We sell parts to people who build and race their own quadcopters, and we want a bare frame for 5-inch propellers. They add their own motors, electronics, camera and battery, and they crash often.

1. Volume: 600 frames a year, each with all its screws.
2. Propellers are 127 mm across. Keep their tips at least 10 mm apart and clear of the frame at full throttle. With propellers on, the craft must fit a 300 mm square case.
3. Frame mass with screws: 75 g at most.
4. Motors are sizes 22xx and 23xx, with M3 holes on 16 and 19 mm crosses. Each lifts 14 N. No motor may rise more than 1 mm at full thrust.
5. Boards are 36 mm square on four M3 screws at 30.5 mm centres, stacked up to 20 mm high.
6. The camera is 19 mm wide, held by an M2 screw each side, and must tilt from 20 to 60 degrees up.
7. The battery is a soft four-cell pack on a strap. Nothing may poke into it. Motors, boards, camera and battery weigh 4.5 N together.
8. It must take, without permanent bending, 100 N on any one motor mount in a hard landing and 200 N on its top when it lands upside down.
9. Boards and camera, lens included, must be shielded in upside-down and nose-first hits.
10. Owners must reach the boards with one hex key and no more than six screws. They also need somewhere to tie an antenna.
11. It flies outdoors over wet grass and grit, with constant vibration.
12. Cost aim: EUR 55 to make, with no more than EUR 2,000 of dedicated tooling.

The maker is a general metal and plastics shop with moulding, printing, sheet work, turning, milling, welding and finishing. It has outside suppliers for castings, forgings, extrusions and standard hardware, but does not work composites.

# The design

**What the loads ask for**

The craft weighs about 5 N and its four motors lift 56 N, so thrust rather than weight loads the frame in flight. Crashes are worse. I take the 100 N landing at the far tip of a motor mount, where the lever is longest. The other hard limit is 75 g, and most of the choices below come from setting those two against each other.

Propeller spacing comes first. A 10 mm tip gap needs motors 137 mm apart, and the 300 mm case allows 173 mm. Longer arms are heavier and bend more, so I stay near the bottom: a true X with a 200 mm diagonal. The motors are then 141.4 mm apart, the tips 14.4 mm apart, and the discs sweep a 268 mm square.

**One X, hollowed from below**

Four bolt-on arms would let an owner replace only the bent one. They need a clamping plate and about eight more screws. A 60 × 40 × 1.5 mm aluminium plate is 10 g and the screws are 7 g, which takes a 65 g frame to 82 g. I make the X in one piece, so a badly bent arm scraps it; whether that suits the buyer is still to be asked.

Carbon composite would suit the X, but this shop doesn't work it. Glass-filled nylon has a stiffness of about 11 GPa. A solid arm 9.5 mm wide and 4.5 mm thick, loaded 56 mm out from its root, rises 14 × 56³ / (3 × 11,000 × 72) = 1.0 mm before the middle of the frame bends at all. Its mould would also break the tooling limit. Aluminium 7075-T6 is over six times as stiff and yields at about 500 MPa.

Solid, a 4.5 mm base weighs 82 g, which is over the limit by itself. The cage and screws need about 21 g, leaving 54 g, or a solid plate 3 mm thick. With 100 N at the mount's tip, 74 mm from the root, that plate sees 7,370 / (9.5 × 3² / 6) = 517 MPa and takes a set.

So I keep the 4.5 mm depth and pocket the underside 3.7 mm deep, leaving a 0.8 mm skin and two ribs along each arm. The channel between the ribs is 4 mm wide near the root and widens outward as the bending falls. The worst hand-worked section is 58 mm from the centre, where the channel is 5.8 mm wide and each rib 1.85 mm. The moment is 100 × 59.7 = 5,970 N·mm and the section modulus about 15 mm³, giving 400 MPa. Pocket corners will see more; I estimate 430 MPa, still to be tested.

At each motor the pockets leave a cross of full thickness under the screws. Four slots, 3.1 × 4.6 mm, take both hole patterns. The pad's tip reaches 17.7 mm past the motor axis, so it meets the ground before a motor about 28 mm across does.

**A cage narrower than the boards**

A top plate on four posts would shield the boards, but the camera would still need side cheeks. Two upright rails do both jobs. Outside the 36 mm boards, their outer faces would be at least 22 mm from the centreline. With the nose 39 mm ahead of centre, it would sit 58 mm from a motor axis, inside the 63.5 mm propeller radius. I set the rails 19 mm apart instead, which fits the camera directly, and let the boards stand out through an arch in each rail. The nose then clears the disc by 1.9 mm. The feet leave 2 mm at each end of a 36 mm board, and the middle standoff leaves 27 mm above the base for the 20 mm stack.

The rails are 7075-T6 like the base, 4 mm thick, with a top bar 3 mm deep. I treat the bar as pinned at posts 45 mm apart, with half of the 200 N at mid-span: 100 × 45 / 4 / 6 = 188 MPa. A rail that lands alone takes all 200 N and sees 375 MPa. 6061-T6 yields at about 240 MPa and would take a set; 7075-T6 yields at about 500 MPa. A sloping slot gives the camera screws 9.2 mm of travel, so the owner can trade lens cover against room to tilt.

Two turned standoffs hold the rails parallel. A 4.5 mm neck in each keeps an antenna tie from sliding.

**Joining cage to base**

An M3 thread up the edge of a 4 mm rail leaves 0.5 mm of wall. I leave the feet 5 mm thick, which gives 1 mm. Each foot has a 4.8 mm spigot in a 5 mm socket, so the spigot takes the side blows once the 0.1 mm of play a side is used up.

The eight frame screws are bought M3 × 12 and turn with a 2 mm key; two M2 × 6 camera screws go loose in the bag. The four under the base are countersunk and lie just below the surface that the battery rests on. Those through the rails are button heads, because a 6.7 mm countersunk head would overrun the 6 mm eye. Stack screw heads sit in recesses 3.1 mm deep, because the 3 mm head of an M3 cap screw would stand 1 mm out of a 2 mm recess. The 1.4 mm of metal left above the head bridges a 6 mm channel, with 1.9 mm of its width left beside the hole. Pinned at the ribs and pulled with 100 N, over 20 times the weight of the whole payload, it sees 100 × 6 / 4 / (1.9 × 1.4² / 6) = 242 MPa, about half of yield.

**Making 600 a year**

The cost aim rules out moulds and dies. The base is laser-cut from 5 mm plate, faced and pocketed from below, then turned over for its top edge and sockets. Pocket corners of 1.75 mm suit a 3 mm cutter. The rails are laser-cut from 5 mm plate, thinned above the feet and tapped from the ends. One rail fits both sides. All three made pieces are anodised against wet grass.

**Assembly, wiring and service**

The right rail goes into its sockets and gets its two base screws, then both standoffs are screwed to it. The left rail comes against the standoffs, drops into its sockets and gets its base screws, then the last two cage screws. Each rail is seated before they are tied together, so the cage can't set askew. All eight frame screws get threadlocker and 0.6 N·m.

Motor leads are taped along the tops of the arms. Where the anodising is scratched the frame conducts, so the boards need spacers and the leads sound insulation. To reach the boards, the owner takes off the battery, undoes four screws from below and lifts the cage off whole.

**Check against the brief**

1. Volume and screws: met; no step needs more than 600 a year to pay.
2. Propellers: tip gap met at 14.4 mm, case met at 268 mm. The nose gap is 1.9 mm at rest and an estimated 1.6 mm at full thrust, to be tested. Larger propellers are not rated.
3. Mass: 65 g as drawn, under the 75 g limit; not shown yet with the pad of point 7 and the hoop and guards of point 9.
4. Motor patterns: met. Rise: estimated 0.7 mm, to be tested.
5. Boards: met, with 27 mm of height.
6. Camera: 19 mm width met; the tilt range is to be tested, as it depends on the camera's depth and the stack's height.
7. Battery: no screw pokes into it with stack screw heads up to 3 mm tall, which covers M3 cap screws; taller ones would stand into the pack, which can set it alight, so a note in the bag must give that limit. The strap goes round the 37 mm waist, under the boards. 4.5 N load: met, as even all of it on one mount's tip gives 400 × 4.5 / 100 = 18 MPa, against a yield of about 500 MPa. The pack rests on ribs with broken edges, not on a full face, and a hard landing can press them into it; a pad, not in the model yet, has to be chosen.
8. Landing on a mount: 400 MPa by hand sum with the load at the pad's tip, but to be tested, as the pocket corners see an estimated 430 MPa. Landing on the top: met at 188 MPa when both rails share it; one rail alone comes to 375 MPa by the same pinned sum, under the yield of about 500 MPa, but that case is still to be tested.
9. Shielding: missed for the lens, which I estimate stands 1.5 mm past the nose at the slot's rear end and more further forward. The middle of the boards is guarded from above and ahead, but their edges stand 4.5 mm outside each rail, which misses the need too. A soft printed hoop between the rails must reach past the lens, and soft printed guards on the rails' flanks past the board edges; their size has to be worked out against the camera's view, the propellers and the motor leads. Soft guards give way, so whether they keep a hit off the lens and boards is to be tested.
10. Access: met, four screws and one key. Antenna tie: met.
11. Wet, grit and vibration: to be tested. I expect the arms to resonate near 120 Hz, which the motors pass at about 7,200 rpm.
12. Cost: neither the EUR 55 nor the EUR 2,000 of tooling is shown, as machining time and milling fixtures have yet to be priced. Plate stock, no moulds, one rail for both sides and standard screws serve it.

The main weakness is a fall onto one arm. From 1 m the 0.52 kg craft brings 5 J, and I estimate that an arm springs back from only 0.4 J. Beyond that it bends. The buyer must say whether spare bases will do, or whether the mass limit can rise for bolt-on arms.

**What I do next**

1. Work out the hoop and the flank guards in point 9 and draw them; the model that follows has neither yet.
2. Add up the mass again with them and the battery pad, with 10 g to spare.
3. Hold the release for the hoop, guards and pad, for the costing and the buyer's answer on bent arms, and for the tests in points 2, 4, 6, 8, 9 and 11.

design.py (build123d, millimetres) builds the pieces and their assembly, and ends with product, the parts list, where each made piece names the folder of its shop programs. Its other words: bodies: what moves as one, the first standing still; joints: a tree, each at 0 in the pose drawn; after: joints that move first; lifted: off the floor for this move; order: each copy with the way it comes from, and how far; show: about six seconds of the product at work; comes_out: pulls right out; carries: the load of its use; yearly: how many are made in a year; spec: the ratings, loads, sizes and flows of such a product.

FILE: design.py
"""Five-inch racing quadcopter frame: a one-piece X under an aluminium roll cage.

It is sold bare. Motors, boards, camera and battery are the buyer's, and the two
M2 x 6 camera screws stay in the bag until a camera is fitted. The nose points to -y.
"""
from math import atan2, cos, radians, sin, tan

from build123d import *


# Screws: all eight M3 x 12, set to 0.6 N m with medium threadlocker against vibration
THREAD_D = 3
THREAD_PITCH = 0.5
TAP_DRILL_D = THREAD_D - THREAD_PITCH
CLEARANCE_D = 3.2               # through the rails
SCREW_L = 12
SCREW_TIP = 0.35
HEAD_D = 5.7                    # ISO 7380 button heads on the cage
HEAD_H = 1.65
HEAD_RIM = 0.25
HEAD_TOP_D = 2.5
HEAD_DOME_R = 3
SUNK_HEAD_D = 6.72              # ISO 10642 countersunk heads under the base
KEY_AF = 2
KEY_DEPTH = 1.1

# Base
MOTOR_DIAGONAL = 200
ARM_L = MOTOR_DIAGONAL / 2
ARM_ANGLE = 45
BASE_T = 4.5
ARM_W = 9.5
WAIST_R = 28.5                  # the middle standoff's screw heads stand over the waist
ROOT_R = 20                     # blends an arm into the lobe under a rail's foot
LOBE_Y = 28.5
LOBE_R = 3
NOTCH_Y = 21.5
NOTCH_R = 8
# One flank of a leaf-shaped pad: its corners past the motor axis, off the arm's middle, and their radii
PAD_FLANK = [(-24.5, ARM_W / 2, 20), (-2.2, 14.2, 19), (9.3, 9.1, 32)]
PAD_POINT = 21
PAD_TIP_R = 5.2
TOP_EDGE_R = 1
MOTOR_PATTERN = (16, 19)        # M3 crosses of 22xx and 23xx motors
MOTOR_SLOT_W = 3.1
SHAFT_HOLE_D = 8
STACK_PITCH = 30.5              # M3 square of 36 mm flight controllers
STACK_HOLE_D = 3.1
FOOT_HOLE_D = 3.4
COUNTERSINK_D = 6.9             # sinks the base screws below the face that the battery lies on
SOCKET_D = 5                    # in the deck, for the spigots of the rails' feet
SOCKET_DEPTH = 1.2
LEAD_IN = 0.3                   # of sockets and spigots

SKIN_T = 0.8
FLOOR_R = 0.5
POCKET_R = 1.75
BLEND_R = 15
CHANNEL_W = 6                   # between the ribs, where it takes the head of a stack screw
HEAD_ROOM = 3.1                 # under the ledge round a stack hole, for the 3 mm head of an M3 cap screw
HEAD_ROOM_L = 9
RIB_CROTCH = 7                  # from the middle to where the ribs of two arms meet
SEAT_CROTCH = 3.6               # the same on a pad, which keeps a cross of full thickness for the motor screws
SEAT_R = 3
# Corners of the pockets under an arm: out from the middle, off the arm's middle, radius. The channel is narrowest
# where the arm bends hardest
INNER_CHANNEL = [(4, CHANNEL_W / 2, POCKET_R), (19, CHANNEL_W / 2, POCKET_R)]
OUTER_CHANNEL = [(24, CHANNEL_W / 2, POCKET_R), (28, CHANNEL_W / 2, BLEND_R), (35, 2, BLEND_R), (44, 2, BLEND_R),
                 (58, 2.9, BLEND_R), (76, 3.5, BLEND_R), (ARM_L - SEAT_CROTCH - 8.5, 8.5, POCKET_R),
                 (ARM_L - SEAT_CROTCH, 0, SEAT_R)]
TIP_POCKET = [(ARM_L + SEAT_CROTCH, 0, SEAT_R), (ARM_L + SEAT_CROTCH + 6.9, 6.9, POCKET_R), (118, 0, 4)]
FLANK_POCKET = [(ARM_L, SEAT_CROTCH, SEAT_R), (ARM_L + 6.3, SEAT_CROTCH + 6.3, POCKET_R), (99, 11.4, 5),
                (ARM_L - 7.6, SEAT_CROTCH + 7.6, POCKET_R)]
WAIST_POCKET_X = 17.5           # where the pockets between the arms end
END_POCKET_Y = 19.2             # leaves a thicker rim, which ties each pair of arms across its notch

# Standoff
STANDOFF_L = 19                 # the bay of a 19 mm micro camera
STANDOFF_D = 6
NECK_D = 4.5
NECK_L = 5
NECK_SLOPE_L = 1.5
STANDOFF_THREAD_L = 9
EDGE_BREAK = 0.2                # of standoffs, holes and the underside of the base
THREAD_MOUTH_D = 3.3

# Rail: places are (along the frame, above the base)
RAIL_T = 4
REAR_STANDOFF = (24, 27)
MID_STANDOFF = (-8, 30)
EYE_R = 3                       # metal round a standoff's screw
SHOULDER_R = 9
NOSE = (-39, 21)
NOSE_R = 4
BROW_ANGLE = 50
FOOT_L = 7                      # feet are screwed from below
FOOT_Y = REAR_STANDOFF[0] + EYE_R - FOOT_L / 2
FOOT_T = 5                      # a boss on each flank leaves 1 mm of wall beside the thread
FOOT_H = 9
FOOT_TAPER = 1
SPIGOT_D = SOCKET_D - 0.2       # the play takes up the tolerances of rails and standoffs
SPIGOT_H = 1
FOOT_THREAD_L = 9.5             # from the end of the spigot
FOOT_DRILL_L = 11
DRILL_POINT = 140
BAR_W = 3                       # top bar and rear post, round an arch for the stack
ARCH_R = 3.5
ARCH_REAR_R = 9
BLEND_ANGLE = 35                # of the steps in the arch
POST_W = 4                      # the front post
GUARD_W = 2.5                   # the loop round the nose window
WINDOW_R = 1.75
# The M2 side screws of a micro camera clamp anywhere along a slot: at its rear end the nose guards the lens best,
# and at its front end the camera and its plug tilt clear of a stack of any height
CAMERA_SLOT = [(-24, 21), (-33, 23)]
CAMERA_SLOT_W = 2.2
CAMERA_WALL = 1.5               # between slot and window

# Ratings
THRUST = 14                     # newtons from each 2306 motor at full throttle
PAYLOAD = 4.5                   # newtons of motors, boards, camera and battery
ARM_KNOCK = 100                 # newtons on one motor pad in a hard landing
CAGE_KNOCK = 200                # newtons on the top of the cage in a landing upside down

# Places
MOTOR_XY = ARM_L * cos(radians(ARM_ANGLE))
MOTORS = [(sx * MOTOR_XY, sy * MOTOR_XY) for sx, sy in ((1, 1), (1, -1), (-1, -1), (-1, 1))]
SLOT_RADIUS = sum(MOTOR_PATTERN) / 4
SLOT_TRAVEL = (MOTOR_PATTERN[1] - MOTOR_PATTERN[0]) / 2
STACK_RADIUS = STACK_PITCH / 2 / cos(radians(ARM_ANGLE))
POCKET_DEPTH = BASE_T - SKIN_T
RAIL_X = (STANDOFF_L + RAIL_T) / 2
FEET = [(sx * RAIL_X, sy * FOOT_Y) for sx, sy in ((1, 1), (1, -1), (-1, -1), (-1, 1))]
STANDOFFS = [REAR_STANDOFF, MID_STANDOFF]
DECK_Z = BASE_T
SCREW_Z = (COUNTERSINK_D - SUNK_HEAD_D) / 2     # how far the base screws' heads lie under the surface

# Opening the cage
FOOT_SCREWS = ["rear right screw", "front right screw", "front left screw", "rear left screw"]
ENGAGED = SCREW_Z + SCREW_L - (DECK_Z - SPIGOT_H)
UNDONE = 360 * round(ENGAGED / THREAD_PITCH + 1)     # degrees: one turn past the end of the thread
CAGE_LIFT = 20
APART = UNDONE + 360 * CAGE_LIFT / THREAD_PITCH


def rounded_polygon(corners):
    """A face through corners (x, y, radius); a radius of 0 leaves the corner sharp."""
    with BuildSketch() as shape:
        Polygon(*[(x, y) for x, y, _ in corners], align=None)
        for x, y, radius in corners:
            if radius:
                fillet(shape.vertices().sort_by_distance((x, y, 0))[0], radius)
    return shape.sketch


def base_outline():
    """The plan of the base: one quarter, from the waist round a pad to the notch, mirrored twice."""
    c, s = cos(radians(ARM_ANGLE)), sin(radians(ARM_ANGLE))

    def on_pad(past, off, radius):
        return (ARM_L + past) * c - off * s, (ARM_L + past) * s + off * c, radius

    crotch = ARM_W / 2 / s
    notch_corner = NOTCH_Y - NOTCH_R * (1 / c - 1)
    quarter = [
        (crotch, 0, WAIST_R),
        *[on_pad(past, -off, radius) for past, off, radius in PAD_FLANK],
        on_pad(PAD_POINT, 0, PAD_TIP_R),
        *[on_pad(*corner) for corner in reversed(PAD_FLANK)],
        (LOBE_Y - crotch, LOBE_Y, ROOT_R),
        (LOBE_Y - notch_corner, LOBE_Y, LOBE_R),
        (0, notch_corner, NOTCH_R),
    ]
    half = quarter[:-1] + [(-x, y, r) for x, y, r in reversed(quarter[1:])]
    return rounded_polygon(half + [(-x, -y, r) for x, y, r in half])


def symmetric_pocket(half):
    """A face through the corners of one half and their mirror images in x."""
    return rounded_polygon([(x, -y, r) for x, y, r in half if y] + half[::-1])


def arm_pockets():
    """The pockets under an arm that lies along x."""
    return [symmetric_pocket(INNER_CHANNEL), symmetric_pocket(OUTER_CHANNEL), symmetric_pocket(TIP_POCKET),
            rounded_polygon(FLANK_POCKET), rounded_polygon([(x, -y, r) for x, y, r in reversed(FLANK_POCKET)])]


def middle_pockets():
    """The pockets behind the right flank of the waist and behind the rear notch."""
    waist, end = (symmetric_pocket([(RIB_CROTCH, 0, POCKET_R), (reach, reach - RIB_CROTCH, POCKET_R)])
                  for reach in (WAIST_POCKET_X, END_POCKET_Y))
    return [waist, Rot(Z=90) * end]


def make_base():
    with BuildPart() as base:
        extrude(base_outline(), BASE_T, dir=(0, 0, 1))
        fillet(base.faces().sort_by(Axis.Z)[-1].edges(), TOP_EDGE_R)
        with BuildSketch():
            with PolarLocations(0, 4, ARM_ANGLE):
                add(arm_pockets())
            with PolarLocations(0, 2):
                add(middle_pockets())
        extrude(amount=POCKET_DEPTH, mode=Mode.SUBTRACT)
        fillet(base.faces().filter_by(Plane.XY).group_by(Axis.Z)[1].edges(), FLOOR_R)
        with BuildSketch():
            with PolarLocations(STACK_RADIUS, 4, ARM_ANGLE):
                Rectangle(HEAD_ROOM_L, CHANNEL_W)
        extrude(amount=HEAD_ROOM, mode=Mode.SUBTRACT)
        chamfer(base.faces().filter_by(Plane.XY).sort_by(Axis.Z)[0].edges(), EDGE_BREAK)
        with BuildSketch():
            with Locations(*MOTORS):
                Circle(SHAFT_HOLE_D / 2)
                with PolarLocations(SLOT_RADIUS, 4):
                    SlotCenterToCenter(SLOT_TRAVEL, MOTOR_SLOT_W)
            with GridLocations(STACK_PITCH, STACK_PITCH, 2, 2):
                Circle(STACK_HOLE_D / 2)
        extrude(amount=BASE_T, mode=Mode.SUBTRACT)
        with Locations(Plane.XY.reverse()), Locations(*FEET):
            CounterSinkHole(FOOT_HOLE_D / 2, COUNTERSINK_D / 2, counter_sink_angle=90)
        with Locations(Plane.XY.offset(BASE_T)), Locations(*FEET):
            CounterSinkHole(SOCKET_D / 2, SOCKET_D / 2 + LEAD_IN, SOCKET_DEPTH, counter_sink_angle=90)
    return base.part


def rail_outlines():
    """The rail's outline and its nose window, with x along the frame and y above the base."""
    rake = atan2(MID_STANDOFF[1] - REAR_STANDOFF[1], REAR_STANDOFF[0] - MID_STANDOFF[0])
    brow, blend = radians(BROW_ANGLE), radians(BLEND_ANGLE)

    def top(x, below=0):
        return MID_STANDOFF[1] + (EYE_R - below) / cos(rake) - (x - MID_STANDOFF[0]) * tan(rake)

    def under_eye(along, depth):
        """A place measured from the middle eye, along the top bar and down from it."""
        return (MID_STANDOFF[0] + along * cos(rake) - depth * sin(rake),
                MID_STANDOFF[1] - along * sin(rake) - depth * cos(rake))

    def on_brow(height, inside=0):
        return NOSE[0] + NOSE_R + (inside - NOSE_R) / sin(brow) + (height - NOSE[1]) / tan(brow)

    outer, inner = FOOT_Y + FOOT_L / 2, FOOT_Y - FOOT_L / 2
    ankle, post, chin = inner + FOOT_TAPER, outer - BAR_W, NOSE[1] - NOSE_R
    shoulder = on_brow(NOSE[1]) + (top(on_brow(NOSE[1])) - NOSE[1]) / (tan(brow) + tan(rake))
    eye_depth, bar_depth = EYE_R / cos(blend), BAR_W - EYE_R
    eye_reach = (eye_depth - bar_depth) / tan(blend)
    outline = rounded_polygon([
        (outer, 0, 0),
        (outer, top(outer), EYE_R),
        (shoulder, top(shoulder), SHOULDER_R),
        (on_brow(chin), chin, NOSE_R),
        (-ankle - POST_W, chin, ARCH_R),
        (-outer, 0, 0),
        (-inner, 0, 0),
        (-ankle, FOOT_H, ARCH_R),
        (-ankle, top(-ankle, BAR_W), ARCH_R),
        (*under_eye(-eye_reach, bar_depth), ARCH_R),
        (*under_eye(0, eye_depth), EYE_R),
        (*under_eye(eye_reach, bar_depth), ARCH_R),
        (post, top(post, BAR_W), ARCH_REAR_R),
        (post, FOOT_H + (post - inner) / tan(blend), ARCH_R),
        (ankle, FOOT_H + FOOT_TAPER / tan(blend), EYE_R),
        (inner, 0, 0),
    ])
    back = -ankle - GUARD_W
    sill_back, sill_front = (height + CAMERA_SLOT_W / 2 + CAMERA_WALL for _, height in CAMERA_SLOT)
    lintel = top(back, GUARD_W)
    window = rounded_polygon([
        (back, sill_back, WINDOW_R),
        (back, lintel, WINDOW_R),
        (on_brow(lintel, GUARD_W), lintel, ARCH_R),
        (on_brow(sill_front, GUARD_W), sill_front, WINDOW_R),
    ])
    return outline, window


def camera_slot():
    with BuildSketch() as slot:
        rear, front = (Vector(end) for end in CAMERA_SLOT)
        SlotCenterPoint((rear + front) / 2, front, CAMERA_SLOT_W)
    return slot.sketch


def make_rail():
    mouth = (THREAD_MOUTH_D - THREAD_D) / 2
    drill_tip = TAP_DRILL_D / 2 / tan(radians(DRILL_POINT / 2))
    outline, window = rail_outlines()
    with BuildPart() as rail:
        with BuildSketch():
            add(outline)
            add([window, camera_slot()], mode=Mode.SUBTRACT)
        extrude(amount=RAIL_T / 2, both=True)
        with Locations(*STANDOFFS), Locations(Plane.XY.offset(RAIL_T / 2), Plane.XY.reverse().offset(RAIL_T / 2)):
            CounterSinkHole(CLEARANCE_D / 2, CLEARANCE_D / 2 + EDGE_BREAK, counter_sink_angle=90)
        with BuildSketch():
            add(outline)
            split(bisect_by=Plane.ZX.offset(FOOT_H), keep=Keep.BOTTOM)
        extrude(amount=FOOT_T / 2, both=True)
        for x in (-FOOT_Y, FOOT_Y):
            end, axis = Plane.XY.shift_origin((x, -SPIGOT_H, 0)), Axis((x, 0, 0), (0, 1, 0))
            with BuildSketch(end):
                Polygon((0, 0), (SPIGOT_D / 2 - LEAD_IN, 0), (SPIGOT_D / 2, LEAD_IN), (SPIGOT_D / 2, SPIGOT_H),
                        (0, SPIGOT_H), align=None)
            revolve(axis=axis)
            with BuildSketch(end):
                Polygon((0, 0), (THREAD_MOUTH_D / 2, 0), (THREAD_D / 2, mouth), (THREAD_D / 2, FOOT_THREAD_L),
                        (TAP_DRILL_D / 2, FOOT_THREAD_L), (TAP_DRILL_D / 2, FOOT_DRILL_L),
                        (0, FOOT_DRILL_L + drill_tip), align=None)
            revolve(axis=axis, mode=Mode.SUBTRACT)
    return rail.part


def make_standoff():
    end, mouth = STANDOFF_L / 2, (THREAD_MOUTH_D - THREAD_D) / 2
    thread_end = end - STANDOFF_THREAD_L
    with BuildPart() as standoff:
        with BuildSketch(Plane.XZ):
            Polygon((NECK_D / 2, 0), (NECK_D / 2, NECK_L / 2), (STANDOFF_D / 2, NECK_L / 2 + NECK_SLOPE_L),
                    (STANDOFF_D / 2, end - EDGE_BREAK), (STANDOFF_D / 2 - EDGE_BREAK, end),
                    (THREAD_MOUTH_D / 2, end), (THREAD_D / 2, end - mouth), (THREAD_D / 2, thread_end),
                    (TAP_DRILL_D / 2, thread_end), (TAP_DRILL_D / 2, 0), align=None)
        revolve(axis=Axis.Z)
        mirror(about=Plane.XY)
    return standoff.part


def make_screw():
    with BuildPart() as screw:
        with BuildSketch(Plane.XZ):
            with BuildLine():
                Polyline((HEAD_TOP_D / 2, HEAD_H), (0, HEAD_H), (0, -SCREW_L), (THREAD_D / 2 - SCREW_TIP, -SCREW_L),
                         (THREAD_D / 2, SCREW_TIP - SCREW_L), (THREAD_D / 2, 0), (HEAD_D / 2, 0), (HEAD_D / 2, HEAD_RIM))
                RadiusArc((HEAD_TOP_D / 2, HEAD_H), (HEAD_D / 2, HEAD_RIM), HEAD_DOME_R)
            make_face()
        revolve(axis=Axis.Z)
        with BuildSketch(Plane.XY.offset(HEAD_H)):
            RegularPolygon(KEY_AF / 2, 6, major_radius=False)
        extrude(amount=-KEY_DEPTH, mode=Mode.SUBTRACT)
    return screw.part


def make_sunk_screw():
    with BuildPart() as screw:
        with BuildSketch(Plane.XZ):
            Polygon((0, 0), (0, -SCREW_L), (THREAD_D / 2 - SCREW_TIP, -SCREW_L), (THREAD_D / 2, SCREW_TIP - SCREW_L),
                    (THREAD_D / 2, (THREAD_D - SUNK_HEAD_D) / 2), (SUNK_HEAD_D / 2, 0), align=None)
        revolve(axis=Axis.Z)
        with BuildSketch():
            RegularPolygon(KEY_AF / 2, 6, major_radius=False)
        extrude(amount=-KEY_DEPTH, mode=Mode.SUBTRACT)
    return screw.part


if __name__ == "__main__":
    base, rail, standoff = make_base(), make_rail(), make_standoff()
    screw, sunk_screw = make_screw(), make_sunk_screw()
    cheek = RAIL_X + RAIL_T / 2
    assembly = Compound(children=[
        Location((0, 0, 0)) * base,  # Base-1
        Location((RAIL_X, 0, DECK_Z), (90, 90, 0)) * rail,  # Rail-1
        Location((-RAIL_X, 0, DECK_Z), (90, 90, 0)) * rail,  # Rail-2
        *[Location((0, y, DECK_Z + z), (0, 90, 0)) * standoff for y, z in STANDOFFS],  # Standoff
        *[Location((cheek, y, DECK_Z + z), (0, 90, 0)) * screw for y, z in STANDOFFS],  # Cage screw
        *[Location((-cheek, y, DECK_Z + z), (0, -90, 0)) * screw for y, z in STANDOFFS],  # Cage screw
        *[Location((x, y, SCREW_Z), (180, 0, 0)) * sunk_screw for x, y in FEET],  # Base screw
    ])

product = {
    "name": "Racing quadcopter frame",
    "yearly": 600,
    "pieces": {
        "Base": {"folder": "base", "material": "aluminium 7075-T6", "finish": "#404041 matt anodised"},
        "Rail": {"folder": "rail", "material": "aluminium 7075-T6", "finish": "#323235 matt anodised"},
        "Standoff": {"folder": "standoff", "material": "aluminium 6061-T6", "finish": "#18181a anodised"},
        "Cage screw": {"bought": "ISO7380 M3x12", "finish": "zinc steel"},
        "Base screw": {"bought": "ISO10642 M3x12", "finish": "zinc steel"},
    },
    "bodies": {
        "base": ["Base-1"],
        "cage": ["Rail-1", "Rail-2", "Standoff-1", "Standoff-2", *[f"Cage screw-{n}" for n in (1, 2, 3, 4)]],
        **{name: [f"Base screw-{n}"] for n, name in enumerate(FOOT_SCREWS, 1)},
    },
    # The frame has no driven axis. A hand undoes the base screws and lifts the cage off to reach the stack.
    "joints": [
        {"name": "cage lift", "type": "slide", "on": "base", "moves": "cage", "at": [0, 0, DECK_Z], "axis": [0, 0, 1],
         "range": [0, CAGE_LIFT], "comes_out": True, "lifted": True, "after": dict.fromkeys(FOOT_SCREWS, APART)},
        *[{"name": name, "type": "screw", "on": "cage", "moves": name, "at": [x, y, SCREW_Z], "axis": [0, 0, -1],
           "pitch": THREAD_PITCH, "range": [0, APART], "comes_out": True, "lifted": True}
          for name, (x, y) in zip(FOOT_SCREWS, FEET)],
    ],
    "show": [
        {"move": dict.fromkeys(FOOT_SCREWS, UNDONE), "seconds": 1.8},
        {"move": {"cage lift": CAGE_LIFT, **dict.fromkeys(FOOT_SCREWS, APART)}, "seconds": 1.2},
        {"move": {"cage lift": 0, **dict.fromkeys(FOOT_SCREWS, UNDONE)}, "seconds": 1.2},
        {"move": dict.fromkeys(FOOT_SCREWS, 0), "seconds": 1.8},
    ],
    # Each rail is screwed down on its soles before the standoffs tie it to the other, so the cage can't set askew
    "order": [
        {"put": ["Base-1"]},
        {"put": ["Rail-1"], "from": [0, 0, 1], "travel": 10},
        {"put": ["Base screw-1", "Base screw-2"], "from": [0, 0, -1], "travel": 15},
        {"put": ["Standoff-1", "Standoff-2"], "from": [-1, 0, 0], "travel": 10},
        {"put": ["Cage screw-1", "Cage screw-2"], "from": [1, 0, 0], "travel": 15},
        {"put": ["Rail-2"], "path": [[0, 0, 2 * SPIGOT_H], [-10, 0, 0]]},
        {"put": ["Base screw-3", "Base screw-4"], "from": [0, 0, -1], "travel": 15},
        {"put": ["Cage screw-3", "Cage screw-4"], "from": [-1, 0, 0], "travel": 15},
    ],
    "spec": {
        "size": [170, 170, None],
        "grams": 65,
        "mates": [["Base-1", f"holes {STACK_PITCH}"]],
        "loads": [
            *[{"on": "Base-1", "newtons": THRUST, "way": [0, 0, 1], "at": [x, y, DECK_Z]} for x, y in MOTORS],
            {"on": "Base-1", "newtons": ARM_KNOCK, "way": [0, 0, 1], "at": [*MOTORS[1], 0]},
            *[{"on": rail, "newtons": CAGE_KNOCK / 2, "way": [0, 0, -1],
               "at": [x, MID_STANDOFF[0], DECK_Z + MID_STANDOFF[1] + EYE_R]}
              for rail, x in (("Rail-1", RAIL_X), ("Rail-2", -RAIL_X))],
        ],
    },
    "carries": [{"on": ["Base-1"], "newtons": PAYLOAD}],
}
